**Hand-over after the visit: radio-controlled tracked carrier with a front rotary broom**

The customer clears yards, paths and building sites, and builds its own field machines. It wants 40 of these a year for its depots, so that nobody has to ride or push a sweeper on slopes and in dust.

**Work**
- Sweep at least 1.5 m wide straight ahead, at 5 km/h, on slopes up to 25%.
- Angle the broom at least 25 degrees to either side, and raise it 150 mm clear of the ground.
- Carry other tools in place of the broom: up to 250 kg, centred about 400 mm ahead of the mounting face.
- Run four hours at half load between fills. There is no mains supply on site.
- Cross lawns: average ground pressure under 30 kPa.
- Live with grit, wet leaves and road salt.

**Fits**
- Trailer bed 3 m by 2.4 m, broom on. Weight limit 1,200 kg with fluids.
- Site gates 1.9 m wide, broom off.
- The depots' 22 mm hitch pins (ISO 730 category 1), 3/8 inch ISO 7241-A hydraulic couplers and 12 V electrics.

**Safety**
- Emergency stop to ISO 13850. Losing the radio must also stop everything, and the machine must then hold on the slope.

**Upkeep**
- Depot fitters have hand tools and a hoist. Wear parts should come from catalogues.

**Making and money**
- The customer's workshop is a plate and welding shop with lathes. Its mill is bench-sized, so no large welded frame can be machined. There is no money for press dies or steel moulds.
- Target cost is €30,000 a machine, parts and labour.

The designer's answer:

## What the slope and the tool demand

I assume 1,050 kg with broom, oil and fuel. Climbing 25% with 10% rolling resistance takes 10.3 kN × 0.34 = 3.5 kN. Turning on the spot adds about 1.1 kN a track (0.7 × 10.3 kN × 0.79 m / 4 / 1.32 m). The worst track therefore pulls 2.8 kN, which is 430 N m at the belt's 151 mm drive radius.

The 250 kg tool replaces the 172 kg broom, giving about 1,130 kg. A tail weight up to the 1,200 kg limit makes that 5.9 kN a track, and raises the torque to 490 N m. Near tipping, all of that stands on the front wheels.

## Three choices that set the layout

| Choice | Taken | Alternative at the brief's limits | Why it loses |
|---|---|---|---|
| Energy | 17 kW air-cooled diesel driving pumps | Battery: 8.5 kW × 4 h = 34 kWh, about 230 kg | Machine reaches about 1,240 kg, with a 40 kg motor in the engine's place |
| Track drive | 315 cm³ orbital motor, direct | 16 cm³ motor with 20:1 reducer | Same torque, but two more gearboxes to buy and maintain |
| Lift | One central ram and a rocker | A ram on each lower arm | Two rams to keep in step, low down in the swept grit |

The engine lies in a folded steel hull between the tracks, with the pumps behind it and the oil tank above them. The engine's cooling air enters at the tail, away from the broom, and leaves on the left.

## Tracks that fit the gate and spare the lawn

Belts 320 wide, centred 660 each side, make 1,640 overall. The flat run is 792 long: 10.3 kN / (2 × 0.32 × 0.792 m²) = 20 kPa, or 23 with the heavy tool and tail weight.

Each motor gives 315 cm³ × 160 bar / 2π × 0.8 = 640 N m against the 490 needed. Its own taper rollers carry the belt pull. At 100 rpm, twelve teeth of 79 mm pitch give 5.7 km/h.

Each track has seven wheel stations. Four hang in two bogies that swing 5 degrees until a hub meets the frame. A screw moves the idler 45 back to free the belt and 30 forward to tighten it. There is no recoil spring, so a stone in the belt loads the screw directly.

Two 76.2 mm square beams carry the track frames. Near tipping, a track's load stands ahead of both, and the front beam takes 5.9 kN × 767 / 630 = 7.2 kN. That gives 7.2 kN × 247 mm / 28,400 mm³ = 63 MPa, where even S235 yields at 235.

The frames cannot go on the mill. Wheel hubs are therefore bored on the lathe before welding, 0.1 oversize, and retaining compound beds the bearings. The frame plates' seams lie over the bearing seats, so a trial weld must first show that 0.1 covers the shrinkage.

## Lifting with one ram

The 50/25 ram pulls to lift: 1,473 mm² × 16 MPa × 0.95 = 22.4 kN. At full lift the tool rises 3.3 mm per millimetre of stroke, so 250 kg asks 8.1 kN, and the linkage about 1.4 more.

The cross bar is the hard-worked piece. At the 180 bar relief and full lift, each end takes 9.2 kN at 237 mm from the rocker plate. Bar and webs together give 8,600 mm³ there, hence about 250 MPa. S355 would leave a factor of only 1.4, so the bar is 42CrMo4. The price is preheating before it is welded. The alloy does nothing for the welds' fatigue strength, so their life under repeated lifts has still to be worked out.

A top link keeps the broom nearly level; it leans back 6 degrees at full lift. With the valve in float, two castors carry the broom and set the bristle pressure.

## Angling and turning the brush

The broom swings on a 25 mm king pin. A 40/20 ram works on a second pin 85 ahead of it and gives 30 degrees each way. Its lever falls to 36 mm at one end of travel, where it still gives 14.3 kN × 36 mm = 515 N m. Holding the broom on a 25% cross slope takes about 200 N m (172 kg × 9.81 × 0.24 × 0.48 m).

Thirty-five bought bristle rings of 48 make a 1,680 brush. A 160 cm³ motor drives it directly: 160 cm³ × 120 bar / 2π × 0.85 = 260 N m. A flange bearing carries the other end.

## Pieces, materials and processes at 40 a year

| Family | Material | Process | What it asks of the shape |
|---|---|---|---|
| Belly, sides, broom arms and hood | S235 | Laser, brake | Bend reliefs; holes beside the arms' bends drilled later |
| Track frames, lift, headstock | S355 | Laser or saw, weld | 0.3 play round whatever is welded in |
| Hubs and bushed bosses | S355 | Turned before welding | Bush seats away from seams |
| Pins, axles, cross bar | 42CrMo4 | Turned | Shoulders for the nuts |
| 28 wheels, 4 sprocket halves | Ductile iron | Sand-cast, turned | Draft; stock on turned faces |
| Hood and hatch | ABS | Vacuum-formed, routed | Drafted sides, one simple tool each |
| Tailpipe, hangers, heat shield | Stainless 304 | Bent, or laser and brake | Wide bends in tube and hangers |

The cost aim decides the hood: formed sheet avoids both steel moulds and hand laminating. ABS grows more than steel, about 70 × 10⁻⁶ × 1,320 × 40 K = 3.7 mm. The hood is therefore screwed only at the tail and slides under six hooks.

## Bought parts, hoses and the stop

Engine, pumps, motors, rams, valves, belts, bearings, castors, radio and couplers are catalogue items. The upper two couplers are a plug and a socket, so their hoses cannot be crossed; the lower two, for the brush, are both sockets and can be. Crossed, they turn the brush backwards and throw stones towards whoever walks behind, so the brush's return line has a check valve on the broom's relief block, which keeps a wrongly coupled brush still.

Most hoses run on the left and most wiring on the right. The gear pump draws through a 25 mm bore at 1.1 m/s.

The stop has two channels. Each holds a contact of the button, one of the radio receiver and the coil of one of two relays in series. If either opens, the pumps centre, the valves close, spring brakes engage and the engine stops.

## Building it and getting back in

1. Weld and coat the frames; fit bearings, bogies and tensioners.
2. Bolt on motors and sprockets, then the track frames from inside the empty hull.
3. Slide the belts on, add the outer wheels and tension.
4. Pin on the lift; lower in the fuel tank, valves and power unit, then the oil tank over the pumps.
5. Fit the covers, assemble the broom and hitch it. The four tail plates stand on a shelf behind the rear wall while their two bolts go in, and come off for sweeping.

With the carrier lifted, a belt change needs only the tensioner slackened and the outer wheels off. Removing a whole track frame means clearing units out of the hull to reach its bolts. I accept that, since belts and wheels wear far sooner.

## Check against the brief

| Target | Verdict |
|---|---|
| Sweep 1.5 m | Met straight ahead: 1.68 m. At 30 degrees it falls to 1.45 m, less than the tracks' width |
| 5 km/h | Met: 5.7 |
| 25% slope while sweeping | Pull met: 8.5 kN against 3.5. Pumps ask about 16 of 17 kW, so power is to be tested, as is stability |
| Angle 25 degrees | Met: 30 both ways, once the swing ram's hoses are plugged into the upper couplers |
| Raise 150 mm | Met: 200 under the castors and 247 under the bristles straight ahead; about 170 under the lower castor with the broom angled 30 degrees. The arm pivots under the hull stay at 141 |
| 250 kg tool | Ram force met, safe stopping on the slope missed. About 60% of the estimated tipping load, or 50% with the tail weight on: 218 kg m / (218 / 0.6 + 69 × 1.06); to be tested, carried low. An emergency stop facing downhill could still tip it, so heavy tools are carried with four 17 kg plates on the tail. With such a tool on, only 70 kg is free below 1,200 kg, and the plates' 69 are too little to withstand locked tracks by weight alone. A gentler stop has to be worked out to match them on the 25% slope: how hard the tracks may slow, and how pumps, brakes and engine keep to that even when the 12 V supply fails. The stop must also suit the raised broom without that weight: its 172 kg × 1.03 m ahead of the front wheels is four fifths of the tool's 250 kg × 0.87 m |
| Four hours at half load | 14 L / (8.5 kW × 0.3 L/kWh) = 5.5 h; to be tested |
| 30 kPa average | Met: 20 to 23; the front runs higher with a tool raised |
| Grit, leaves, salt | Sealed wheel bearings and painted or plated steel; to be tested. The lower arms' greased pivots have no nipples, so their pins come out for greasing |
| Trailer 3 × 2.4 m | Met: 2.57 × 2.09 m, including the brush motor |
| 1,200 kg | 1,050 estimated, or 1,120 as modelled, with broom and tail plates both on; to be weighed, as each kilogram more comes off the 70 left for the tail weight |
| Gate 1.9 m | Met: 1.64 |
| Pins, couplers, 12 V | Met. The arms stand only 494 apart, so a standard category 1 implement needs an adapter frame |
| ISO 13850, holding on the slope | Two channels and spring brakes; to be tested. The brakes must hold 1,200 kg × 9.81 × 0.24 × 0.151 m / 2 = 213 N m a track. Their rating isn't in the model yet; it and the stop circuit's performance level have to be settled before release |
| Hand tools, catalogue wear parts | Partly met: belts, bearings, bushes and bristles are catalogue parts, but wheels and sprockets are our own castings. Wheel bearings sit in retaining compound and need a puller. Question for the buyer: will stocked castings do as spares, since catalogue wheels and sprockets would mean laying out the tracks anew? |
| €30,000 | Not costed; parts and labour must be priced before release. Served by direct motors, a single lift ram, cut plate and formed covers |

The model that follows still lacks the gentler stop and the brakes' rating. I won't release it until both are in, the trial weld, the cross bar's weld life, the stop circuit's performance level and the cost are settled, and the buyer has answered on the castings, since a no would change the tracks.

design.py (build123d, millimetres) builds the pieces and their assembly, and ends with product, the parts list, where each made piece names the folder of its shop programs. Its other words: bodies: what moves as one, the first standing still; joins: how the copies of a body hold; joints: a tree, each at 0 in the pose drawn; stops: copies that meet at the end of a range; loops: pins that close a linkage; couples: gears, screws, belts and cables; cables: drawn only; order: each copy with the way it comes from, and how far; show: about six seconds of the product at work; yearly: how many are made in a year; spec: the ratings, loads, sizes and flows of such a product; drives: what moves each axis; tools: tool points with their payload. Part 1 of 6:

FILE: design.py
"""Remote-controlled tracked tool carrier with a front rotary broom.

x points forward from the hull's rear wall, y to the machine's left, z up.
Upright plates are sketched as seen from the right, so their points are (x, z).
"""
import functools
import math
from bisect import bisect
from collections import defaultdict

from build123d import *


# ---------------------------------------------------------------- stock and standard parts
T2, T3, T5, T6, T8, T10, T13, T16, T19 = 1.9, 3.04, 4.76, 6.35, 7.94, 9.53, 12.7, 15.88, 19.05  # sheet and plate
BEND_R = {T2: 2, T3: 3.5, T5: 10, T6: 8, T8: 10}
PITCH = {3: 0.5, 4: 0.7, 6: 1, 8: 1.25, 10: 1.5, 12: 1.75, 14: 2, 16: 2, 18: 1.5, 20: 2.5, 22: 1.5, 24: 3, 33: 2}
CLEAR = {4: 4.5, 6: 6.6, 8: 9, 10: 11, 12: 13.5, 14: 15.5, 16: 17.5, 20: 21, 24: 25}
FLATS = {4: 7, 6: 10, 8: 13, 10: 16, 12: 18, 14: 21, 16: 24, 20: 30, 24: 36}
HEAD_H = {6: 4, 8: 5.3, 10: 6.4, 12: 7.5, 14: 8.8, 16: 10, 20: 12.5}
NUT_H = {4: 3.2, 6: 5.2, 8: 6.8, 10: 8.4, 12: 10.8, 16: 14.8, 20: 18, 24: 21.5}
BUTTON = {6: (10.5, 3.3), 8: (14, 4.4), 10: (17.5, 5.5)}
PAN = {3: (5.6, 2.4), 4: (8, 3.1)}
THIN_NUT_H = {16: 8, 20: 10, 24: 12}
WASHER = {6: (12, 6.4, 1.6), 20: (37, 21, 3)}  # ISO 7089
WELD_PLAY = 0.3  # a cut hole is so much wider than what is welded into it
END_PLAY = 0.75  # between a boss and each of its welded, coated lugs

# ---------------------------------------------------------------- hull
HALF, WALL = 407, T6  # to the inside of the side walls, and their plate
SKIN = HALF + WALL
FLOOR = 227
RAKE, DECK_Z = 7.4, 762  # the hull's top edge falls toward the nose from this height
REAR_TOP, SIDE_BOTTOM = 600, 212
CHIN_X, KNEE = 950, (1120, 352)  # where the floor turns up, and where the nose begins
SHOULDER_X, NOSE_X, NOSE_HALF = 1058, 1270, 243
WINDOW_HALF, WINDOW_Z, SLOT_HALF, SLOT_Z = 115, 530, 49, 464
SLIT_HALF, SLIT_X = 13, 1070  # the rocker swings in a slit that runs round the knee into the chin
LOUVRE, LOUVRE_D, LOUVRE_SLOT, LOUVRE_PITCH = (473, 520), 280, 9, 19
OUTLET, OUTLET_SLOT, OUTLET_PITCH, OUTLET_COUNT = (593, 560), (99, 11.5), (106, 18), (4, 8)  # 0.035 m2 for the engine's hot air, on the left
INTAKE_SLOT, INTAKE_PITCH, WALL_INTAKE, COVER_INTAKE = 175, 190, (85, 490), (-90, 675)  # 0.044 m2 in the tail, clear of the broom's dust
BEAM, BEAM_WALL, BEAM_X = 76.2, T5, (245, 875)
BEAM_Z = FLOOR + BEAM / 2
FLANGE, FLANGE_BOLTS, FLANGE_RISE = (156, 102), (124, 40), 15  # the bolts stand above the floor, so that a driver reaches them from inside
FLANGE_HOLE, SPIGOT_PLAY, ACCESS_D = 14.5, 2.4, 28  # the first two take up what tube, coat and two weldments stray
HORN_D, MOTOR_PLATE_R, MOTOR_Y, MOTOR_PILOT, MOTOR_PCD = 177.8, (120, 98), 496, 150, 208
PAD = 36  # tapped pads that carry the units inside
BAND_TOP, BAND_NOTCH_Z, BAND_NOTCH_HALF, BAND_LAP, BAND_SCREW, BAND_WING = 726, 655, 75, 27, 16, 72
CHEEK_SCREWS, NOSE_SCREW_Y = (28, 90, 185), 176
LAMP, LAMP_S, LAMP_RISE, LAMP_STUDS, LAMP_LEADS = (156, 8, 8), 150, (48, 63), 130, 70
BEZEL = (172, 38)
COUPLERS = [(80 + 26 * k, 56 + 23 * k) for k in range(4)]  # along and down the left cheek
COUPLER_BOLTS = [(50, 50), (75, 88), (212, 50), (199, 79), (186, 106)]
WING_X, WING_SCREWS, REAR_SCREWS_Y, REAR_SCREW_Z = 165, [(146, 712), (40, 620)], (-330, -110, 110, 330), 587
SWITCH_Y, STOP_Z, ISOLATOR_Z, SWITCH_SCREWS = -330, 690, 520, 64
STOP_HOLE, ISOLATOR_HOLE = 22.3, 42  # IEC 60947-5-1 for the button
TAIL_WEIGHT, TAIL_PLATES, TAIL_WEIGHT_Z, TAIL_BOLT_Y, TAIL_SHELF = (720, 160), 4, 325, 275, 300  # 69 kg below the air slots, for heavy tools

# ---------------------------------------------------------------- hood and hatch: u along the hull's top edge, h above it
HOOD_WALL, HOOD_DRAFT, HOOD_EDGE_R, HOOD_CORNER_R = 3.6, 3, 11, 16  # the lip's undercut has draft
HOOD_PLAY = 0.2  # on the side walls' flanges
HOOD_REAR, HOOD_SHOULDER, HOOD_NOSE, HOOD_NOSE_HALF = -12, 1124, 1312, 244
LIP_H, SKIRT_END = 120, (1028, 1074)
HOOD_ROWS = [  # u, and h on the centre line, on the ridge and at the side
    (-60, 20, 22, 14), (100, 68, 72, 58), (260, 114, 120, 102), (530, 177, 195, 172), (730, 198, 226, 212),
    (930, 192, 222, 197), (1115, 175, 193, 163), (1360, 146, 145, 110)]
FLOOR_Y, RIDGE, CREST_Y = 120, (186, 224), 400  # the creases: a channel's floor, and both edges of each flat ridge
RIDGE_Y, CREASE_BLEND = sum(RIDGE) / 2, 4
HOOD_FLANGE = (110, 990, 36)
CATCHES_U, CATCH, CATCH_H, CATCH_LIP, CATCH_PLAY, HOOD_SLIDE = (260, 590, 920), (40, 12), 8, (4, 9), 0.7, 15  # the hood drops in and slides forward under six hooks
TAIL_SCREWS_Y, TAIL_SCREW_H, TAIL_FLANGE = (-290, -90, 90, 290), 12, (320, 21)  # it is screwed only at the tail, so that the ABS can grow forward
CLINCH = (11, 4, 8.75, 0.9)  # self-clinching nut M6: its body and its shank
HATCH_WALL, SEAL, SEAL_W, SEAL_SQUEEZE = 3.9, 6.6, 14, 3.5
HATCH_PLAN = [(90, 245), (470, 300), (720, 320), (885, 320), (965, 192), (1004, 138)]  # u, half width
HATCH_RISE = [(-60, 0), (90, 0), (260, 6), (530, 22), (730, 26), (850, 19), (940, 2), (1000, 0), (1360, 0)]
HATCH_EDGE = [(-60, 245), (90, 245), (470, 300), (720, 320), (885, 320), (1360, 320)]  # where its shoulders have come down to the hood
OPENING_PLAN = [(135, 215), (470, 262), (720, 282), (860, 282), (950, 130)]
VENTS_U, VENT = (430, 470, 510, 550, 590), (10, 190)
HINGE_FEET_U, HINGE_POST_U, HINGE_U, HINGE_RISE = (38, 68), (215, 245), 64, 24
LATCH_U, LATCH_SCREWS = 915, 44
CAM_X, CAM_HALF, CAM_WING = (-12, 28, 52), 12, (18, 20)  # the wings' length and angle
HATCH_OPENS = 80
STRUT_X, STRUT_U, STRUT_EYE, STRUT_PAD = 250, 660, 20, (50, 60)  # gas spring from the tank's lid to the hatch
GASKET, GASKET_SQUEEZE = 2, 0.4

# ---------------------------------------------------------------- tracks: v is measured from a track's centre plane
TRACK_Y, TRACK_W = 660, 320
CARCASS, STUD_H, LINKS = 18, 27, 40
BLOCKS_V, RIBS_V, OVALS_V = (25, 75, 130), (50, 102), (43, 127)
LUG_H, LUG_FOOT, LUG_TOP = 25, (50, 124), (28, 96)
WHEEL_D, WHEEL_W, WHEEL_V, WHEEL_RIM, WHEEL_WEB = 146.05, 72, 66, 12, 11
WHEEL_FLOOR, WHEEL_PAD_D, WHEEL_FILLET = 10, 44, 5  # the cast web, and the spot face for the nut on it
WHEEL_Z = STUD_H + CARCASS + WHEEL_D / 2
REAR_WHEEL, FRONT_WHEEL, IDLER = (25, 135), (1012, WHEEL_Z), (1122, 243.5)  # the cords' way round them is the belt's 40 x 79
SPROCKET, SPROCKET_R, SPROCKET_V, TEETH = (195, 515), 142, 51.5, 12
SPROCKET_WEB, TOOTH, TOOTH_R, SPROCKET_BOSS_D = 14, (31, 21.5), 6, 30  # a tooth's width at root and tip
CAST_STOCK, CAST_DRAFT, CAST_R = 2.5, 1.5, 3
KIDNEY_R, KIDNEY_W, KIDNEY_ANGLE = 79, 32, 16
HUB_PCD, HUB_PILOT, HUB_BOLTS = 140, 95, 5  # the wheel motor's flange, five M14
BOGIE_X, BOGIE_SPAN, BOGIE_RISE = (330, 745), 110, 55
BOGIE_Z = WHEEL_Z + BOGIE_RISE
FRAME_V, FRAME_LOW = 44.45, 163
STAY_HOLES, STAY_LEAN, STAY_BAR_D = ((92, 232), (52, 188)), (17, -22), 25.4
HUB_D, HUB_V, HUB_BORE, SADDLE_R = 69.85, 64, 50.8, 44
FRAME_EDGE = (25, 18)
BEARING, BEARING_V, BEARING_PLAY = (25, 52, 15), 36, 0.15
BEDDING = 0.1
SHAFT_SEAL, SHAFT_SEAL_V = (32, 52, 7), 56  # DIN 3760, outboard of each bearing, with grease between them
CLIP_W, CLIP_GROOVE, CLIP_GROOVE_D = 2, 2.15, 55  # DIN 472, 52 x 2
AXLE_D, AXLE_V, WHEEL_BOSS_D = 31.75, 108, SHAFT_SEAL[0]
WHEEL_SEAT_V = WHEEL_V + WHEEL_WEB - 2
BOSS_D, BOSS_L, LONG_BOSS_L, BUSH, BOSS_CORE = 44.45, 62, 108, (25, 28, 20), 26.5  # wrapped bushes lie in the ends of a boss, away from its seams
ROCKER_V = FRAME_V + T8 + END_PLAY
STAY_V = ROCKER_V + BOSS_L + END_PLAY
PIN_D, PIN_HOLE, PIN_HEAD, PIN_THREAD = 24.96, 25.4, (34.925, 8), 28
PIN_FLATS, KEEPER, KEEPER_PLAY = 30, (10, 20), 0.4  # the flats take a spanner, and a keeper beside one stops the pin turning
RELIEF = {16: 4.15, 20: 6}  # DIN 76, where a nut seats on a shoulder
GUIDE, GUIDE_WALL, GUIDE_S = (2 * FRAME_V, 63.5), T6, (100, 325)  # s runs back from the idler along the top run
FORK_V, FORK_H, FORK_L, FORK_STOP_S = 37.4, 49.6, 231, 140
FORK_NECK, SHOE_H = 50, 32
TENSION = (-45, 30)  # back to take the belt off; forward it takes up 41, which is 1.3% of the belt
SCREW_S, SCREW_D, COLLAR, LOCK_NUT_TURNS = 195, 16, (34.925, 10), 2

# ---------------------------------------------------------------- lift
RAM_BASE, RAM_EYE, RAM_RANGE = (1120, 603), (1400, 388), (-65, 35)
RAM_D, RAM_BORE, RAM_ROD, PISTON = 60, 50, 25, 30
RAM_EYE_R, RAM_EYE_W, RAM_NECK = 22, 18, 30
ROCKER_PIVOT, ROCKER_R = (1060, 450), 45  # the pivot lies inside the hull
ROCKER_TOP, ROCKER_LOW = [(1135, 506), (1358, 376)], [(1338, 298), (1095, 348)]
LUG_R, LUG_ROOT = 25, [(1350, 325), (1246, 400), (1261, 421)]
CROSS_BAR, CROSS_BAR_D, LIFT_ROD_Y = (1264, 357), 38.1, 247
WEB_LEAN, WEB_Y, WEB_REACH = 36, 130, 72
ARM_PIVOT, ARM_DROOP, ARM_R, ARM_EYE_R = (925, 176), 7.5, 32, 35  # the pivot lies under the floor
CRANK_S, FOOT_S, EAR_S, HITCH_S, ARM_L = 200, 333, 410, 505, 537  # s runs along a lower arm from its pivot
ARM_Y, ARM_BOSS_Y, ARM_GUSSET, ARM_EAR = 364, 328, (95, 66), (18, 22)
TOP_REAR, TOP_FRONT = (1090, 280), (1448, 250)  # the headstock stands upright at working height, and leans 6 degrees back at full lift
BALL_W, ROD_END_L, ROD_END_NUT, LINK_D = 25, 78, 36, 31.75  # rod end ISO 12240-4, M20
TOP_LUG_Y, LINK_PIN_D = 13.4, 19.9
HITCH_PIN_D, HITCH_HOLE, HITCH_BOSS_D, JAW = 21.9, 22.4, 38.1, 2 * T19
CLEVIS_R, CLEVIS_H = 21, 44
PIN_COLLAR, PIN_RING, LINCH_D, LINCH_RING = (30, 12, 12), (28, 8), 6, (33, 2.5)  # linch pin DIN 11023

# ---------------------------------------------------------------- broom
HEAD_X, HEAD_HALF, HEAD_Z = 1480, 288, (90, 408)
HEAD_CHEEK_TOP, HEAD_CHEEK_R, CHEEK_GUSSET = (1447, 402), 30, (30, 42)
DECK_GAP, DECK_CORNER, DECK_NOSE, DECK_WEB = 132, 15, 185, 80
DECK_WINDOW, DECK_WINDOW_AT, KING_BOSS_D = (46, 132), (-40, 106), 76.2
KING_X, SWING_PIN_X, SWING = 1565, 85, 30  # the swing ram pushes on a second pin ahead of the king pin
FLAG_R, FLAG_L = (24, 11), 50
DECK_GUSSET, DECK_GUSSET_Y = 105, 196
SWING_RAM_BASE, SWING_RAM_RANGE = (262, 330), (-31.5, 43.5)  # from the king pin; the stroke swings the broom 30 degrees each way
SWING_RAM_D, SWING_RAM_BORE, SWING_RAM_ROD, SWING_RAM_FLOOR, SWING_RAM_END = 50, 40, 20, 45, 190
SPINE, SPINE_X, SPINE_Z = 88.9, 1905, 235  # the broom's cross beam
TONGUE_R, TONGUE_HALF, TONGUE_WEB_X = 68, 170, 120
BRUSH, BRUSH_D, RINGS, RING_PITCH = (2252, 255), 450, 35, 48  # 23 clear of hood and straps
TUFTS, WAVES, WAVE = 70, 5, 12
CORE_D, CORE_WALL, CORE_HALF, DRIVE_BAR = 152.4, 3, RINGS * RING_PITCH / 2, 12.7
DISC_D, CLAMP_PCD, STUB_D, STUB_SHOULDER, DRIVE_HUB_D = 190, 100, 35, 44.45, 57.15
SIDE_ARM_Y, SIDE_ARM_X, SIDE_ARM_Z, SKID = 945, (1850, 2350), (171, 320), 55
SHELF_BOLTS_X, SHELF_BOLT_Y = (2008, 2138, 2255), 915
SHELF_Z = SIDE_ARM_Z[1] + T6
UCF_BOLTS, UCF_SIDE, UCF_BASE, UCF_H, UCF_INSERT = 92, 117, 16, 36, 42.9  # flange bearing UCF207
SAE_A_PILOT, SAE_A_BOLTS = 82.55, 106.4  # SAE J744 A, two-bolt flange
COVER_HALF, COVER_TOP, COVER_RIDGE_X, COVER_FRONT, COVER_SKIRT_Z = 872, 511, 2295, (2454, 432), 296
COVER_REAR, COVER_RETURN, COVER_BEND_R = SPINE_X + SPINE / 2 + T8, 20, 5
STRAP_Y, STRAP_W, STRAP_BOLTS_X = 505, 50, (1998, 2040, 2213, 2262)
BLOCK, BLOCK_AT, BLOCK_PORTS = (50, 150, 50), (1860, 410, 480), 105
CLEAT, CLEAT_BOLTS_Z = (36, 76), (375, 418)
CASTOR, CASTOR_D, CASTOR_W, CASTOR_H, CASTOR_TRAIL = (1728, 560), 160, 50, 185, 45  # two castors carry the floating broom
CASTOR_STEM, SWEEP_DEPTH = (24, 100), 10  # their threaded stems set how far the bristles are pressed in, and follow 34 of wear
LEG, LEG_WALL, LEG_Y, LEG_DROP, LEG_GAP = 38.1, 3, 760, 110, 8
LEG_SOCKET, SOCKET_TOP, LEG_PIN_D, LEG_PIN_Z = 50.8, 265, 12, 160
LEG_FOOT_X, LEG_FOOT_W = (1780, 2045), 70

# ---------------------------------------------------------------- inside the hull
PAD_TOP = FLOOR + T13
ENGINE_X, MOUNT_H, CRANK_H, SUMP_X, SUMP_HOLE = 580, 50, 150, 700, 64
MOUNT_X, MOUNT_Y = (470, 785), 136  # under bell housing and crankcase; the power unit's 105 kg stand between them at x = 610
CRANK_Z = PAD_TOP + MOUNT_H + CRANK_H
BELL_L, BELL_PCD, BELL_FLANGE, PUMP_L, SAE_B_BOLTS = 100, 210, 12, 250, 146
COWL_Y, DUCT_SEAL, DUCT_SQUEEZE = 250, 15, 4.5  # the engine's cowl blows through a foam frame into the duct
DUCT_X, DUCT_REAR_X, DUCT_Z = (622, 808), 376, (480, 640)
SILENCER, SILENCER_D, SILENCER_Y, STAY_BOLTS = (535, 700), 100, (-215, 80), (120, 625)
SHIELD_GAP, SHIELD_SCREWS, BELLOWS_L, BELLOWS_LAP = 15, 200, 80, 22
TAILPIPE_Y, TAILPIPE_D, TAILPIPE_WALL, TAILPIPE_R, LAGGING = 300, 38.1, 2, 76, 5
HANGER_X, HANGER_Y, HANGER_W = (150, 420), 215, 30
TANK_X, TANK_HALF, TANK_Z = (45, 455), 240, (570, 772)
TANK_POST, TANK_POST_WALL, TANK_POSTS_X, TANK_POST_Y = 38.1, 3, (62, 342), 265
FILLER, OIL_SENSOR, RETURN_FILTER = (390, 120), (255, -150), (380, -135)  # on the lid, under the hatch
SUCTION, CHARGE, CASE_DRAIN, OIL_DRAIN = (112, 205), (290, 205), (395, 205), (112, 330)
TANK_PORT, FILTER_BOWL, FILTER_BOLTS, FILTER_RING_D = 33, 88, 115, 140
FUEL_TANK, FUEL_AT, FUEL_EAR_X = (184, 470, 185), (108, 0), 150  # on the floor behind the rear beam, away from all that is hot
FUEL_NECK, FUEL_NECK_D, FUEL_NECK_RISE, FUEL_NECK_SCREWS = (125, -170), 44, 35, 80  # it is filled from outside, through the rear wall
VALVE_AT, BATTERY, BATTERY_AT = (750, 310), (187, 127, 203), (716, -305)  # JIS B19: it lifts out between the cowl and the wall
COOLER_EARS = (330, 140)
BOX, BOX_AT, BOX_EARS, BOX_LID = (150, 150, 56), (905, 500), 186, 4
GLAND_Z = 42
BOARD, BOARD_R, BOARD_HOLES, BOARD_Z, BOARD_T = (128, 128), 3, (116, 116), 12, 1.6
RADIO_AT, RADIO_EARS = (935, 575), 130
LOOM_BAR, LOOM_BAR_D = (1000, 612), 12.7
CLIP_OFF, CLIPS_X, CLIPS_Z = 6, (150, 370, 590), (358, 672)  # two rows along the right wall


# ================================================================ worked-out places
def sin(a):
    return math.sin(math.radians(a))


def cos(a):
    return math.cos(math.radians(a))


def tan(a):
    return math.tan(math.radians(a))


def polar(r, a, about=(0, 0)):
    return about[0] + r * cos(a), about[1] + r * sin(a)


def heading(p, q):
    return math.degrees(math.atan2(q[1] - p[1], q[0] - p[0]))


def xz(p, y=0):
    return Vector(p[0], y, p[1])


def top(x):
    """Height of the hull's top edge."""
    return DECK_Z - x * tan(RAKE)


X, Y, Z = Vector(1, 0, 0), Vector(0, 1, 0), Vector(0, 0, 1)
HOOD_PLANE = Plane((0, 0, DECK_Z), x_dir=(cos(RAKE), 0, -sin(RAKE)), z_dir=(sin(RAKE), 0, cos(RAKE)))
NOSE_TOP = (NOSE_X, top(NOSE_X))
NOSE_LEAN, CHIN_LEAN = heading(KNEE, NOSE_TOP), heading((CHIN_X, FLOOR), KNEE)
NOSE_OUT, CHIN_OUT = Vector(sin(NOSE_LEAN), 0, -cos(NOSE_LEAN)), Vector(sin(CHIN_LEAN), 0, -cos(CHIN_LEAN))
MOUNTS = [Vector(x, y, PAD_TOP) for x in MOUNT_X for y in (-MOUNT_Y, MOUNT_Y)]
TAIL_BOLTS = [Vector(0, s * TAIL_BOLT_Y, TAIL_WEIGHT_Z) for s in (-1, 1)]
NECK_ROOT, NECK_WAY = Vector(*FUEL_NECK, FLOOR + FUEL_TANK[2]), xz(polar(1, 180 - FUEL_NECK_RISE))
NECK_Z = NECK_ROOT.Z + (NECK_ROOT.X + T6 / 2) * tan(FUEL_NECK_RISE)  # where the filler neck crosses the rear wall
SHOULDER, CHIN, NOSE_CORNER = Vector(SHOULDER_X, HALF, top(SHOULDER_X)), Vector(CHIN_X, HALF, FLOOR), xz(NOSE_TOP, NOSE_HALF)
CHEEK_ALONG = (NOSE_CORNER - SHOULDER).normalized()
CHEEK_OUT = CHEEK_ALONG.cross(CHIN - SHOULDER).normalized()
CHEEK_DOWN = CHEEK_OUT.cross(CHEEK_ALONG)
KNEE_CORNER = xz(KNEE, HALF - (xz(KNEE, HALF) - SHOULDER).dot(CHEEK_OUT) / CHEEK_OUT.Y)
BAND_OUT = Z.cross(CHEEK_ALONG).normalized()


def hand(v, side):
    """A point or direction of the left side, on the side asked for."""
    return Vector(v.X, side * v.Y, v.Z)


def cheek(s, down, out=0, side=1):
    """A point on the inside of a front corner facet."""
    return hand(SHOULDER + CHEEK_ALONG * s + CHEEK_DOWN * down + CHEEK_OUT * out, side)


def nose(z, y=0):
    """A point on the inside of the nose plate."""
    return Vector(KNEE[0] + (z - KNEE[1]) / tan(NOSE_LEAN), y, z)


def chin(x, out=0):
    """A point on the slope between floor and nose."""
    return x + out * CHIN_OUT.X, FLOOR + (x - CHIN_X) * tan(CHIN_LEAN) + out * CHIN_OUT.Z


def hood_point(u, y, h):
    return HOOD_PLANE.from_local_coords((u, y, h))


def hood_way(v):
    return hood_point(*v) - HOOD_PLANE.origin


def tail_point(y, h):
    """A point inside the rear cover's flange, which stands within the hood's tail, in the hood's own frame."""
    return Vector(-T6 / cos(RAKE) + h * tan(HOOD_DRAFT), y, h)


TAIL_OUT = Vector(-cos(HOOD_DRAFT), 0, sin(HOOD_DRAFT))
TAIL_SCREWS = [tail_point(y, TAIL_SCREW_H) for y in TAIL_SCREWS_Y]


def flange_plane(u, side=1):
    """The inside of a side wall's flange, from its root; z leads inward and y upward."""
    return Plane(hood_point(u, side * HALF, 0), x_dir=hood_way((side, 0, 0)), z_dir=-hood_way((0, side * cos(HOOD_DRAFT), sin(HOOD_DRAFT))))


def band_screws():
    """Where the lamp band's screws cross the inside of cheeks and nose, and which way is out."""
    return [(cheek(s, BAND_SCREW, 0, side), hand(CHEEK_OUT, side)) for side in (-1, 1) for s in CHEEK_SCREWS] + [
        (nose(NOSE_TOP[1] - BAND_SCREW * sin(NOSE_LEAN), y), NOSE_OUT) for y in (-NOSE_SCREW_Y, NOSE_SCREW_Y)]


def lamp_planes():
    return [Plane(cheek(LAMP_S, 0, 0, side) + Z * rise, x_dir=hand(CHEEK_ALONG, side), z_dir=hand(BAND_OUT, side)) for side in (-1, 1) for rise in LAMP_RISE]


def smooth(table, t):
    """A fair curve through a table of (place, value)."""
    k = min(max(bisect([row[0] for row in table], t) - 1, 0), len(table) - 2)
    (t0, a), (t1, b) = table[k], table[k + 1]
    before, after = table[max(k - 1, 0)], table[min(k + 2, len(table) - 1)]
    p, q = (b - before[1]) / (t1 - before[0]), (after[1] - a) / (after[0] - t0)
    f, step = (t - t0) / (t1 - t0), t1 - t0
    return (1 + 2 * f) * (1 - f) ** 2 * a + f * (1 - f) ** 2 * step * p + f * f * (3 - 2 * f) * b + f * f * (f - 1) * step * q


def climb(y):
    """How far the channel's hollow side has risen from its floor to the ridge."""
    share = min(max((abs(y) - FLOOR_Y) / (RIDGE[0] - FLOOR_Y), 0), 1)
    return share * (1 + share) / 2


def hood_h(u, y):
    """The hood's crown: a shallow channel between two flat ridges, and shoulders that fall to the sides."""
    mid, ridge, side = (smooth([(row[0], row[k]) for row in HOOD_ROWS], u) for k in (1, 2, 3))
    fall = max(abs(y) - RIDGE[1], 0) / (CREST_Y - RIDGE[1])
    return mid + (ridge - mid) * climb(y) - (ridge - side) * fall * (4 + fall) / 5


def hatch_h(u, y):
    fall = max(abs(y) - RIDGE[1], 0) / (smooth(HATCH_EDGE, u) - RIDGE[1])
    return hood_h(u, y) + SEAL + HATCH_WALL + max(smooth(HATCH_RISE, u), 0) * (climb(y) - fall)


def normal(height, u, y):
    return Vector((height(u - 8, y) - height(u + 8, y)) / 16, (height(u, y - 1) - height(u, y + 1)) / 2, 1).normalized()


def seat(height, feet_u, y):
    """The plane on which a fitting stands, over its rubber washers, in the hood's own frame."""
    a, b = (Vector(u, y, height(u, y)) for u in feet_u)
    up = (b - a).cross(Y).normalized()
    return Plane((a + b) / 2 + up * (GASKET - GASKET_SQUEEZE), x_dir=b - a, z_dir=up)


HINGE_AXIS = Vector(HINGE_U, 0, hood_h(HINGE_U, RIDGE_Y) + HINGE_RISE)
LATCH_PLANE = seat(hatch_h, (LATCH_U - 10, LATCH_U + 10), 0)
LATCH_DROP = HOOD_WALL + 0.1 - LATCH_PLANE.to_local_coords(Vector(LATCH_U + CAM_X[2] + 2, 0, hood_h(LATCH_U + CAM_X[2] + 2, 0))).Z
PAD_PLANE = seat(lambda u, y: hatch_h(u, y) - HATCH_WALL, (STRUT_U - STRUT_PAD[0] / 2, STRUT_U + STRUT_PAD[0] / 2), 0).offset(GASKET_SQUEEZE - GASKET - 0.12)
STRUT_LOW, STRUT_HIGH = Vector(STRUT_X, 0, TANK_Z[1] + T13 + STRUT_EYE), hood_point(*PAD_PLANE.from_local_coords((0, 0, -STRUT_EYE)))
STRUT_L = (STRUT_HIGH - STRUT_LOW).length
STRUT_OPEN = hood_point(*HINGE_AXIS) + (STRUT_HIGH - hood_point(*HINGE_AXIS)).rotate(Axis.Y, -HATCH_OPENS)
STRUT_STROKE = round((STRUT_OPEN - STRUT_LOW).length - STRUT_L, 2)

TRACK_WHEELS = [(SPROCKET, SPROCKET_R), *[(c, WHEEL_D / 2) for c in (
    REAR_WHEEL, (BOGIE_X[0] - BOGIE_SPAN, WHEEL_Z), FRONT_WHEEL, IDLER)]]
# The outward direction of each straight run of the belt, from the sprocket down, forward and back.
RUN_OUT = [heading(a, b) - math.degrees(math.acos((ra - rb) / math.dist(a, b))) for (a, ra), (b, rb) in zip(TRACK_WHEELS, TRACK_WHEELS[1:] + TRACK_WHEELS[:1])]
SLIDE_ANGLE = RUN_OUT[-1] - 90
SLIDE_WAY = Vector(cos(SLIDE_ANGLE), 0, sin(SLIDE_ANGLE))


def slide(s, n=0):
    """A point s behind the idler and n above the tensioner's axis."""
    return polar(n, RUN_OUT[-1], polar(-s, SLIDE_ANGLE, IDLER))


def belt_stations():
    """Points on the belt's inside, half a pitch of its cords apart, each with its outward angle: lugs and studs stand there."""
    legs = []
    for k, (centre, r) in enumerate(TRACK_WHEELS):
        following, r2 = TRACK_WHEELS[(k + 1) % len(TRACK_WHEELS)]
        wrap = (RUN_OUT[k] - RUN_OUT[k - 1]) % 360
        legs.append((math.radians(wrap) * (r + CARCASS / 2), centre, r, RUN_OUT[k - 1], wrap))
        legs.append((math.dist(polar(r, RUN_OUT[k], centre), polar(r2, RUN_OUT[k], following)), centre, r, RUN_OUT[k], 0))
    half_pitch, stations = sum(leg[0] for leg in legs) / LINKS / 2, []
    for k in range(2 * LINKS):
        s = k * half_pitch
        for length, centre, r, out, wrap in legs:
            if s < length:
                a = out + wrap * s / length
                stations.append((polar(0 if wrap else s, a + 90, polar(r, a, centre)), a))
                break
            s -= length
    return stations


BOGIE_REACH, BOGIE_DROOP = math.hypot(BOGIE_SPAN, BOGIE_RISE), math.degrees(math.atan2(BOGIE_RISE, BOGIE_SPAN))
BOGIE_SWING = round(BOGIE_DROOP - math.degrees(math.asin((BOGIE_Z - FRAME_LOW + HUB_D / 2) / BOGIE_REACH)), 2)  # a hub meets the frame
ROD_FOOT, HITCH = (polar(s, -ARM_DROOP, ARM_PIVOT) for s in (FOOT_S, HITCH_S))
RAM_L, LIFT_ROD_L, TOP_LINK_L = math.dist(RAM_BASE, RAM_EYE), math.dist(CROSS_BAR, ROD_FOOT), math.dist(TOP_REAR, TOP_FRONT)
RAM_WAY = (xz(RAM_EYE) - xz(RAM_BASE)).normalized()
RAM_END = RAM_L + RAM_RANGE[0] - RAM_NECK - 1
RAM_FLOOR = RAM_END - 35 - PISTON - (RAM_RANGE[1] - RAM_RANGE[0])
TOWER_Y = LONG_BOSS_L / 2 + END_PLAY
PIVOT_GRIP, LONG_GRIP, DECK_GRIP = BOSS_L + 2 * END_PLAY + 2 * T13, 2 * (TOWER_Y + T10), DECK_GAP + 2 * T10
LINK_GRIP, HITCH_GRIP = 2 * (TOP_LUG_Y + T10), JAW + 2 * T10
LINCH_AT = HITCH_GRIP + LINCH_D / 2 + END_PLAY
TONGUE_FRONT = SPINE_X - SPINE / 2 - KING_X
TONGUE_EDGE = heading((0, 0), (TONGUE_FRONT, TONGUE_HALF)) - math.degrees(math.asin(TONGUE_R / math.hypot(TONGUE_FRONT, TONGUE_HALF)))
SWING_RAM_L = math.dist((SWING_PIN_X, 0), SWING_RAM_BASE)
SPINE_TOP, DECK_LOW = SPINE_Z + SPINE / 2, SPINE_Z - SPINE / 2 - T8 - 2.5
DECK_TOP = DECK_LOW + DECK_GAP + T10
CASTOR_TOP = BRUSH[1] - BRUSH_D / 2 + SWEEP_DEPTH + CASTOR_H
LEG_X, LEG_LOW = SPINE_X - (SPINE + LEG_SOCKET) / 2, LEG_DROP + T10
LEG_STOP_Z = SOCKET_TOP + LEG_DROP + FLATS[8] / 2  # a bolt's head lands on the socket as the foot meets the floor
SIDE_ARM_IN = SIDE_ARM_Y - T6
TANK_POST_H = TANK_Z[0] - T6 - T13 - FLOOR


def grid(size, about=(0, 0)):
    return [(about[0] + i * size[0] / 2, about[1] + j * size[1] / 2) for i in (-1, 1) for j in (-1, 1)]


def flange_bolts(x, z=BEAM_Z):
    return grid(FLANGE_BOLTS, (x, z + FLANGE_RISE))


def both_sides(half):
    """A whole outline from its left half."""
    return [(a, -b) for a, b in half] + half[::-1]


# ================================================================ features that many pieces share
BASE = (Align.CENTER, Align.CENTER, Align.MIN)


def holes(points, d):
    """Round holes in the open sketch."""
    with Locations(*[tuple(p) for p in points]):
        Circle(d / 2, mode=Mode.SUBTRACT)


def bore(at, way, d, depth=30):
    """A hole through a wall of the open part."""
    add(Solid.make_cylinder(d / 2, depth, Plane(at - way * depth / 2, z_dir=way)), mode=Mode.SUBTRACT)


def rod(at, way, d, length, mode=Mode.ADD):
    """A round feature of the open part, from a point along a direction."""
    add(Solid.make_cylinder(d / 2, length, Plane(Vector(at), z_dir=way)), mode=mode)


def block(xs, ys, zs, r=0, mode=Mode.ADD):
    """A box feature of the open part, its upright edges rounded."""
    box = Solid.make_box(xs[1] - xs[0], ys[1] - ys[0], zs[1] - zs[0], Plane((xs[0], ys[0], zs[0])))
    add(box.fillet(r, box.edges().filter_by(Axis.Z)) if r else box, mode=mode)


def hexagon(at, way, flats, length):
    add(Solid.extrude(Plane(Vector(at), z_dir=way) * Face(Wire.make_polygon([polar(flats / 2 / cos(30), 60 * k) for k in range(6)])), Vector(way).normalized() * length))


def nipple(at, way, d=16, length=26):
    """A hose fitting or a plug on a bought unit."""
    hexagon(at, way, d + 6, length * 0.45)
    rod(at, way, d + 2, length)


def link(*eyes):
    """An outline in the open sketch that joins round eyes (centre, radius) one after the other."""
    for (a, ra), (b, rb) in zip(eyes, eyes[1:]):
        turn, way = math.degrees(math.acos((ra - rb) / math.dist(a, b))), heading(a, b)
        Polygon(polar(ra, way - turn, a), polar(rb, way - turn, b), polar(rb, way + turn, b), polar(ra, way + turn, a), align=None)
    for centre, r in eyes:
        with Locations(centre):
            Circle(r)


def outline(*points):
    """A polygon in the open sketch, whichever way round it is listed."""
    area = sum(p[0] * q[1] - p[1] * q[0] for p, q in zip(points, points[1:] + points[:1]))
    Polygon(*(points if area > 0 else points[::-1]), align=None)


def turned(*profile):
    """A half section (radius, z) to revolve about z."""
    return Face(Wire.make_polygon([(r, 0, z) for r, z in profile]))


def tapped(z, way, d, depth):
    """The half section of a blind tapped hole on the axis, drilled three pitches deeper than its thread."""
    core, drilled = (d - PITCH[d]) / 2, depth + 3 * PITCH[d]
    return turned((0, z), (d / 2, z), (d / 2, z + way * depth), (core, z + way * depth), (core, z + way * drilled), (0, z + way * (drilled + core / tan(70))))


def folded(t, facets, bends, radius=None):
    """Sheet metal from flat facets (corners, side on which the metal lies) and bends (two facets, the edge's ends, relief).
    A relief of 0 notches the first facet beside a flange; any other stops the bend so far short of its ends."""
    radius = radius or BEND_R[t]
    plates = [Solid.extrude(Face(Wire.make_polygon(corners)), out * t) for corners, out in facets]
    corners_of = []
    for i, j, a, b, relief in bends:
        along, length = (b - a).normalized(), (b - a).length
        ways = []
        for corners, out in (facets[i], facets[j]):
            way = out.cross(along).normalized()
            ways.append(way * math.copysign(1, (sum(corners, Vector()) / len(corners) - a).dot(way)))
        angle = 180 - ways[0].get_angle(ways[1])
        reach = radius if facets[i][1].dot(ways[1]) < 0 else radius + t
        setback, over = reach * tan(angle / 2), 30 if relief else t
        for k, way in zip((i, j), ways):
            out = facets[k][1]
            cuts = [(-over, length + over, setback)] + ([(-t, 0, setback + t), (length, length + t, setback + t)] if k == i and not relief else [])
            for s0, s1, deep in cuts:
                strip = [a + along * s + way * w - out for s, w in ((s0, -20), (s1, -20), (s1, deep), (s0, deep))]
                plates[k] = plates[k].cut(Solid.extrude(Face(Wire.make_polygon(strip)), out * (t + 2)))
        root, out = a + ways[0] * setback, facets[i][1]
        section = Face(Wire.make_polygon([root + along * s + out * w for s, w in ((relief, 0), (length - relief, 0), (length - relief, t), (relief, t))]))
        centre = a + (ways[0] + ways[1]).normalized() * (reach / cos(angle / 2))
        corners_of.append(Solid.revolve(section, angle, Axis(centre, (root - centre).cross(a - centre))))
    return plates[0].fuse(*plates[1:], *corners_of, tol=1e-4).clean()


def strip(t, points, half, radius=None):
    """Sheet metal folded along y, its inside through points (x, z) that run clockwise."""
    facets = [([xz(p, -half), xz(q, -half), xz(q, half), xz(p, half)], xz(polar(1, heading(p, q) + 90))) for p, q in zip(points, points[1:])]
    return folded(t, facets, [(k, k + 1, xz(p, -half), xz(p, half), 0) for k, p in enumerate(points[1:-1])], radius)


def louvre(centre, d, y):
    """A round field of level slots through a side wall of the open part."""
    rows = int((d / 2 - LOUVRE_SLOT) / LOUVRE_PITCH + 0.5)
    plane = Plane.XZ.offset(-y - 10)
    for k in range(-rows, rows):
        rise = (k + 0.5) * LOUVRE_PITCH
        with BuildSketch(plane, mode=Mode.PRIVATE) as slot:
            with Locations((centre[0], centre[1] + rise)):
                SlotOverall(2 * math.sqrt((d / 2) ** 2 - rise ** 2), LOUVRE_SLOT)
        extrude(slot.sketch, amount=20, mode=Mode.SUBTRACT)


def intake(centre, rows):
    """Two columns of air slots in the open sketch."""
    with Locations(centre):
        with GridLocations(INTAKE_PITCH, LOUVRE_PITCH, 2, rows):
            SlotOverall(INTAKE_SLOT, LOUVRE_SLOT)


# ================================================================ hull
def make_belly():
    """Rear wall, floor, chin and nose in one folded plate."""
    rear, low = Vector(0, HALF, REAR_TOP), Vector(0, HALF, FLOOR)
    edge = [rear, low, CHIN, KNEE_CORNER, NOSE_CORNER]
    facets = [([hand(a, -1), a, b, hand(b, -1)], out) for a, b, out in zip(edge, edge[1:], (-X, -Z, CHIN_OUT, NOSE_OUT))]
    with BuildPart() as part:
        add(folded(T6, facets, [(k, k + 1, hand(p, -1), p, relief) for k, (p, relief) in enumerate(zip(edge[1:-1], (0, 3, 3)))]))
        with BuildSketch(Plane(nose(WINDOW_Z) - NOSE_OUT, x_dir=Y, z_dir=NOSE_OUT)) as window:
            slot = (WINDOW_Z - SLOT_Z) / sin(NOSE_LEAN)
            outline(*[(y, s) for s, y in both_sides([(-slot, SLOT_HALF), (0, SLOT_HALF), (0, WINDOW_HALF), (120, WINDOW_HALF)])])
            fillet([v for v in window.vertices() if v.Y < 1], 15)
        extrude(amount=T6 + 2, mode=Mode.SUBTRACT)
        with BuildSketch(Plane.XZ):
            outline(chin(SLIT_X, -5), chin(SLIT_X, 15), (nose(SLOT_Z).X + 40, SLOT_Z - 40), (nose(SLOT_Z).X, SLOT_Z + 40))
        extrude(amount=SLIT_HALF, both=True, mode=Mode.SUBTRACT)
        for at, way in band_screws()[-2:]:
            bore(at, way, CLEAR[6])
        for y in REAR_SCREWS_Y:
            bore(Vector(0, y, REAR_SCREW_Z), X, 6)
        with BuildSketch(Plane.YZ.offset(1)):
            intake(WALL_INTAKE, 8)
            with Locations((SWITCH_Y, ISOLATOR_Z)):
                Circle(ISOLATOR_HOLE / 2)
                with GridLocations(SWITCH_SCREWS, 0, 2, 1):
                    Circle(CLEAR[6] / 2)
            with Locations((FUEL_NECK[1], NECK_Z)):
                SlotOverall(1.5 * FUEL_NECK_D, FUEL_NECK_D + 4, rotation=90)
                with GridLocations(FUEL_NECK_SCREWS, 0, 2, 1):
                    Circle(6 / 2)
        extrude(amount=-T6 - 2, mode=Mode.SUBTRACT)
        for y in (-200, 200):  # drains
            bore(Vector(450, y, FLOOR), Z, 18)
        bore(Vector(SUMP_X, 0, FLOOR), Z, SUMP_HOLE)  # under the engine's drain plug
        bore(Vector(*OIL_DRAIN, FLOOR), Z, 18)
        for at in MOUNTS:
            bore(at - Z * T13, Z, CLEAR[10])
        for at in TAIL_BOLTS:
            bore(at, X, CLEAR[8])
    return part.part


@functools.cache
def side_wall():
    """The left wall with its cheek and the flange for the hood, before the openings that differ between the sides."""
    rear, (u0, u1, high) = -T6 + 2.5, HOOD_FLANGE
    wall = [Vector(rear, HALF, SIDE_BOTTOM), Vector(CHIN_X - 8, HALF, SIDE_BOTTOM), CHIN, SHOULDER, Vector(60, HALF, top(60)), Vector(rear, HALF, top(rear) - 2)]
    flange = [hood_point(u, HALF - h * tan(HOOD_DRAFT), h) for u, h in ((u0, 0), (u1, 0), (u1, high), (u0, high))]
    facets = [(wall, Y), ([SHOULDER, CHIN, KNEE_CORNER, NOSE_CORNER], CHEEK_OUT), (flange, hood_way((0, cos(HOOD_DRAFT), sin(HOOD_DRAFT))))]
    with BuildPart() as part:
        add(folded(WALL, facets, [(0, 1, CHIN, SHOULDER, 12), (0, 2, flange[0], flange[1], 0)]))
        with BuildSketch(Plane.XZ.offset(-SKIN - 1)):
            with Locations(*[(x, BEAM_Z) for x in BEAM_X]):
                RectangleRounded(BEAM + WELD_PLAY, BEAM + WELD_PLAY, 2 * BEAM_WALL)
            with Locations(SPROCKET):
                Circle(MOTOR_PILOT / 2 + 5)
            with Locations(*WING_SCREWS):
                Circle(6 / 2)
            with Locations(*[p for x in BEAM_X for p in flange_bolts(x)]):
                Circle(ACCESS_D / 2)
        extrude(amount=WALL + 2, mode=Mode.SUBTRACT)
        with BuildSketch(*[flange_plane(u).offset(1) for u in CATCHES_U]):
            back, front, roof = -CATCH[0] / 2 - HOOD_SLIDE - 2, CATCH[0] / 2 + 4, CATCH_H + CATCH[1] + CATCH_PLAY
            outline((back, CATCH_H), (front, CATCH_H), (front, roof), (front - HOOD_SLIDE - 2, roof), (front - HOOD_SLIDE - 2, high + 2), (back, high + 2))
        extrude(amount=-WALL - 2, mode=Mode.SUBTRACT)
        for s in CHEEK_SCREWS:
            bore(cheek(s, BAND_SCREW), CHEEK_OUT, CLEAR[6])
    return part.part


def make_left_side():
    with BuildPart() as part:
        add(side_wall())
        with BuildSketch(Plane.XZ.offset(-SKIN - 1)):
            with Locations(OUTLET):
                with GridLocations(*OUTLET_PITCH, *OUTLET_COUNT):
                    SlotOverall(*OUTLET_SLOT)
        extrude(amount=WALL + 2, mode=Mode.SUBTRACT)
        for spot in COUPLERS:
            bore(cheek(*spot), CHEEK_OUT, 26)
        for spot in COUPLER_BOLTS:
            bore(cheek(*spot), CHEEK_OUT, CLEAR[8])
    return part.part


def make_right_side():
    with BuildPart() as part:
        add(side_wall())
        louvre(LOUVRE, LOUVRE_D, HALF)
        mirror(about=Plane.XZ, mode=Mode.REPLACE)
    return part.part


def square_tube(w, h, wall, length):
    with BuildPart() as part:
        with BuildSketch():
            RectangleRounded(w, h, 2 * wall)
            RectangleRounded(w - 2 * wall, h - 2 * wall, wall, mode=Mode.SUBTRACT)
        extrude(amount=length)
    return part.part


def round_tube(d, wall, length):
    with BuildPart() as part:
        with BuildSketch():
            Circle(d / 2)
            Circle(d / 2 - wall, mode=Mode.SUBTRACT)
        extrude(amount=length)
    return part.part


BEAM_HALF = TRACK_Y - FRAME_V - T8 - 8  # its ends are loose spigots in the track frames' pads


def make_cross_beam():
    """Passes through both side walls and carries the track frames"""
    return square_tube(BEAM, BEAM, BEAM_WALL, 2 * BEAM_HALF)


def beam_plate(play, bolt_hole, t):
    with BuildPart() as part:
        with BuildSketch():
            RectangleRounded(*FLANGE, 10)
            with Locations(*[(s * FLANGE[0] / 2, -FLANGE[1] / 2) for s in (-1, 1)]):  # the stays pass these corners
                Rectangle(36, 36, rotation=45, mode=Mode.SUBTRACT)
            RectangleRounded(BEAM + play, BEAM + play, 2 * BEAM_WALL, mode=Mode.SUBTRACT)
            holes(flange_bolts(0, 0), bolt_hole)
        extrude(amount=t)
    return part.part


def make_beam_flange():
    """Welded on a beam's end; four M12 bolts hold the track frame to it"""
    return beam_plate(WELD_PLAY, FLANGE_HOLE, T13)


def make_frame_pad():
    """Welded to the inner frame plate and then tapped M12; it hangs on the beam's end while the bolts go in"""
    return beam_plate(SPIGOT_PLAY, 12, T16)


def make_motor_horn():
    """Stands out from the side wall and houses the wheel motor"""
    return round_tube(HORN_D, T6, MOTOR_Y - T13 - SKIN)


MOTOR_BOLTS = [polar(MOTOR_PCD / 2, a) for a in (45, 135, 225, 315)]


def make_motor_plate():
    """Takes the wheel motor's pilot and four M12 bolts, and leads the belt's pull down into the cross beam"""
    beam = (BEAM_X[0] - SPROCKET[0], BEAM_Z - SPROCKET[1])
    with BuildPart() as part:
        with BuildSketch():
            link(((0, 0), MOTOR_PLATE_R[0]), ((beam[0], beam[1] + FLANGE_RISE), MOTOR_PLATE_R[1]))
            with Locations(beam):
                RectangleRounded(BEAM + WELD_PLAY, BEAM + WELD_PLAY, 2 * BEAM_WALL, mode=Mode.SUBTRACT)
            holes([(0, 0)], MOTOR_PILOT + 0.5)
            holes(MOTOR_BOLTS, 12)
            holes(flange_bolts(*beam), ACCESS_D)
        extrude(amount=T13)
    return part.part


def make_loom_bar():
    """Ties the side walls together ahead of the engine, and carries the cables that cross there"""
    with BuildPart() as part:
        Cylinder(LOOM_BAR_D / 2, 2 * HALF, align=BASE)
    return part.part


def make_lift_tower():
    """One of two plates inside the nose that carry the ram and the rocker"""
    knee_up, foot = nose(KNEE[1] + 12), nose(470)
    with BuildPart() as part:
        with BuildSketch():
            outline(chin(975), chin(KNEE[0] - 12), (knee_up.X, knee_up.Z), (foot.X, foot.Z), polar(38, 0, RAM_BASE), polar(38, 140, RAM_BASE), (975, 450))
            with Locations(RAM_BASE):
                Circle(38)
            holes([RAM_BASE, ROCKER_PIVOT], PIN_HOLE)
        extrude(amount=T10)
    return part.part


def make_arm_lug():
    """Two of them fork a lower arm under the floor"""
    under, rear, front = FLOOR - T6, ARM_PIVOT[0] - 85, CHIN_X - 5
    with BuildPart() as part:
        with BuildSketch():
            outline((rear, under), (front, under), polar(ARM_R, 15, ARM_PIVOT), polar(ARM_R, -130, ARM_PIVOT), (rear, under - 10))
            with Locations(ARM_PIVOT):
                Circle(ARM_R)
            holes([ARM_PIVOT], PIN_HOLE)
        extrude(amount=T13)
    return part.part


def make_chin_lug():
    """Takes the top link"""
    with BuildPart() as part:
        with BuildSketch():
            outline(chin(1000, T6), chin(1100, T6), polar(27, 12, TOP_REAR), polar(27, -90, TOP_REAR), chin(1002, T6 + 10))
            with Locations(TOP_REAR):
                Circle(27)
            holes([TOP_REAR], LINK_PIN_D + 0.5)
        extrude(amount=T10)
    return part.part


def make_tapped_pad():
    """Tapped M8"""
    with BuildPart() as part:
        with BuildSketch():
            RectangleRounded(PAD, PAD, 4)
            holes([(0, 0)], 8)
        extrude(amount=T13)
    return part.part


def make_engine_pad():
    """Carries one rubber mount"""
    return disc(56, CLEAR[10], T13)


def make_tank_post():
    """Carries the oil tank above the pumps"""
    return square_tube(TANK_POST, TANK_POST, TANK_POST_WALL, TANK_POST_H)


def make_weight_shelf():
    """Carries the tail weight; it is welded from below, so that the plates lie home"""
    with BuildPart() as part:
        with BuildSketch():
            Rectangle(TAIL_PLATES * T19, TAIL_SHELF)
        extrude(amount=T6)
    return part.part


def make_tail_weight():
    """One of four plates of 17 kg, which come off for sweeping"""
    with BuildPart() as part:
        with BuildSketch():
            RectangleRounded(*TAIL_WEIGHT, 10)
            holes([(at.Y, 0) for at in TAIL_BOLTS], CLEAR[8])
        extrude(amount=T19)
    return part.part


def make_lamp_band():
    """The black band under the hood's lip. Its flanges are screwed inside cheeks and nose, and its wings reach back behind the hood's skirts."""
    corner, crown = NOSE_CORNER, Vector(NOSE_X, NOSE_HALF, BAND_TOP)
    facets, bends = [([hand(corner, -1), corner, crown, hand(crown, -1)], -X)], []
    down = (xz(KNEE) - xz(NOSE_TOP)).normalized() * BAND_LAP
    for side in (-1, 1):
        k, rise, wing = len(facets), Z * (BAND_TOP - corner.Z), flange_plane(0, side).z_dir
        low, back = cheek(0, 0, 0, side), -HOOD_PLANE.x_dir * BAND_WING
        high = cheek(-rise.dot(wing) / hand(CHEEK_ALONG, side).dot(wing), 0, 0, side) + rise
        facets.append(([low, hand(corner, side), hand(crown, side), high], -hand(BAND_OUT, side)))
        lap = [cheek(s, d, 0, side) for s, d in ((16, 0), (215, 0), (215, BAND_LAP), (16, BAND_LAP))]
        a, b = xz(NOSE_TOP, side * 140), xz(NOSE_TOP, side * 212)
        facets += [(lap, -hand(CHEEK_OUT, side)), ([a, b, b + down, a + down], -NOSE_OUT), ([low, high, high + back, low + back], wing)]
        bends += [(0, k, hand(corner, side), hand(crown, side), 2), (k, k + 1, lap[0], lap[1], 0), (0, k + 2, a, b, 0), (k, k + 3, low, high, 2)]
    with BuildPart() as part:
        add(folded(T2, facets, bends))
        with BuildSketch(Plane.YZ.offset(NOSE_X - 5)) as notch:
            outline(*[(y, z) for z, y in both_sides([(corner.Z - 5, WINDOW_HALF), (corner.Z + 14, WINDOW_HALF), (BAND_NOTCH_Z, BAND_NOTCH_HALF)])])
            fillet([v for v in notch.vertices() if v.Y > corner.Z], 15)
        extrude(amount=10, mode=Mode.SUBTRACT)
        for at, way in band_screws():
            bore(at, way, CLEAR[6], 10)
        for plane in lamp_planes():
            for span, d in ((LAMP_STUDS, CLEAR[4]), (LAMP_LEADS, 7)):
                for x in (-span / 2, span / 2):
                    bore(plane.from_local_coords((x, 0, 0)), plane.z_dir, d, 10)
    return part.part

def make_lamp_bezel():
    """Frames a pair of light strips, which stand a little proud of it."""
    lower, upper = lamp_planes()[:2]
    x, y, _ = lower.to_local_coords(upper.origin)
    with BuildPart() as part:
        with BuildSketch():
            with Locations((x / 2, y / 2)):
                RectangleRounded(*BEZEL, 4)
            with Locations((0, 0), (x, y)):
                RectangleRounded(LAMP[0] + 1, LAMP[1] + 1, 1.5, mode=Mode.SUBTRACT)
        extrude(amount=T5)
    return part.part


def make_rear_cover():
    """Closes the tail above the rear wall and lets the engine draw air; its wings make the seam on each side."""
    x, low, high, (half, rise) = -T6, REAR_SCREW_Z - 14, top(0) - 6, TAIL_FLANGE
    flange = [hood_point(*tail_point(y, h)) for h, y in both_sides([(0, half), (rise, half)])]
    facets = [([Vector(x, y, z) for z, y in both_sides([(low, SKIN), (high, SKIN), (high, half), (top(x), half)])], -X)]
    for side in (-1, 1):
        facets.append(([xz(p, side * SKIN) for p in ((x, low), (WING_X, 612), (WING_X, top(WING_X) - 6), (x, high))], Y * side))
    with BuildPart() as part:
        add(folded(T2, [*facets, (flange, hood_way(TAIL_OUT))],
                   [*[(0, k, Vector(x, y, low), Vector(x, y, high), 1) for k, y in ((1, -SKIN), (2, SKIN))], (0, 3, flange[0], flange[-1], 0)]))
        for at in TAIL_SCREWS:
            bore(hood_point(*at), hood_way(TAIL_OUT), CLINCH[2], 10)
        with BuildSketch(Plane.YZ.offset(x - 5)):
            intake(COVER_INTAKE, 6)
            with Locations((SWITCH_Y, STOP_Z)):
                Circle(STOP_HOLE / 2)
            with Locations((TAILPIPE_Y, SILENCER[1])):
                Circle(TAILPIPE_D / 2 + 9)
            with Locations(*[(y, REAR_SCREW_Z) for y in REAR_SCREWS_Y]):
                Circle(CLEAR[6] / 2)
        extrude(amount=10, mode=Mode.SUBTRACT)
        for spot in WING_SCREWS:
            bore(xz(spot), Y, CLEAR[6], 2 * SKIN + 10)
    return part.part


def make_coupler_plate():
    with BuildPart() as part:
        with BuildSketch() as sketch:
            outline((34, 33), (236, 33), (180, 152), (140, 152), (34, 80))
            fillet(sketch.vertices(), 8)
            holes(COUPLERS, 22)
            holes(COUPLER_BOLTS, CLEAR[8])
        extrude(amount=T16)
    return part.part


# ================================================================ hood and hatch
SECTIONS_U = (-60, 20, 100, 180, 260, 395, 530, 630, 730, 830, 930, 1020, 1115, 1240, 1360)
SECTIONS_Y = sorted([0, 50, 90, 153, RIDGE_Y, 255, 290, 340, CREST_Y, 460, *[y + k * CREASE_BLEND for y in (FLOOR_Y, *RIDGE) for k in (-3, -1, 1, 3)]])


@functools.cache
def crowned(height, under=0):
    """A block whose top lies so far under the surface that height gives."""
    ys = [-y for y in SECTIONS_Y[:0:-1]] + SECTIONS_Y
    sections = []
    for u in SECTIONS_U:
        points = [Vector(u, y, height(u, y) - under / normal(height, u, y).Z) for y in ys]
        corners = [points[-1], Vector(u, ys[-1], -80), Vector(u, ys[0], -80), points[0]]
        sections.append(Face(Wire([Edge.make_spline(points, parameters=ys), *[Edge.make_line(a, b) for a, b in zip(corners, corners[1:])]])))
    with BuildPart() as part:
        loft(sections)
    return part.part


@functools.cache
def hood_body(under=0, edge_r=HOOD_EDGE_R):
    """The hood's outside, or with its wall given, its inside; it runs on 30 below the lower edge."""
    flare = 30 * tan(HOOD_DRAFT)
    half = SKIN + (HOOD_WALL + HOOD_PLAY) / cos(HOOD_DRAFT) + flare
    with BuildPart() as part:
        with BuildSketch(Plane.XY.offset(-30)):
            outline(*both_sides([(HOOD_REAR - flare, half), (HOOD_SHOULDER, half), (HOOD_NOSE, HOOD_NOSE_HALF)]))
            if under:
                offset(amount=-under / cos(HOOD_DRAFT), kind=Kind.INTERSECTION)
        extrude(amount=350, taper=HOOD_DRAFT)
        fillet([edge for edge in part.edges() if edge.bounding_box().size.Z > 300], HOOD_CORNER_R - under)
        add(crowned(hood_h, under), mode=Mode.INTERSECT)
        fillet(part.faces().sort_by(Axis.Z)[-1].edges(), edge_r - under)
    return part.part


def hatch_plan(half=HATCH_PLAN, inset=0):
    with BuildSketch(mode=Mode.PRIVATE) as plan:
        outline(*both_sides(half))
        fillet(plan.vertices(), 30)
        if inset:
            offset(amount=-inset)
    return plan.sketch
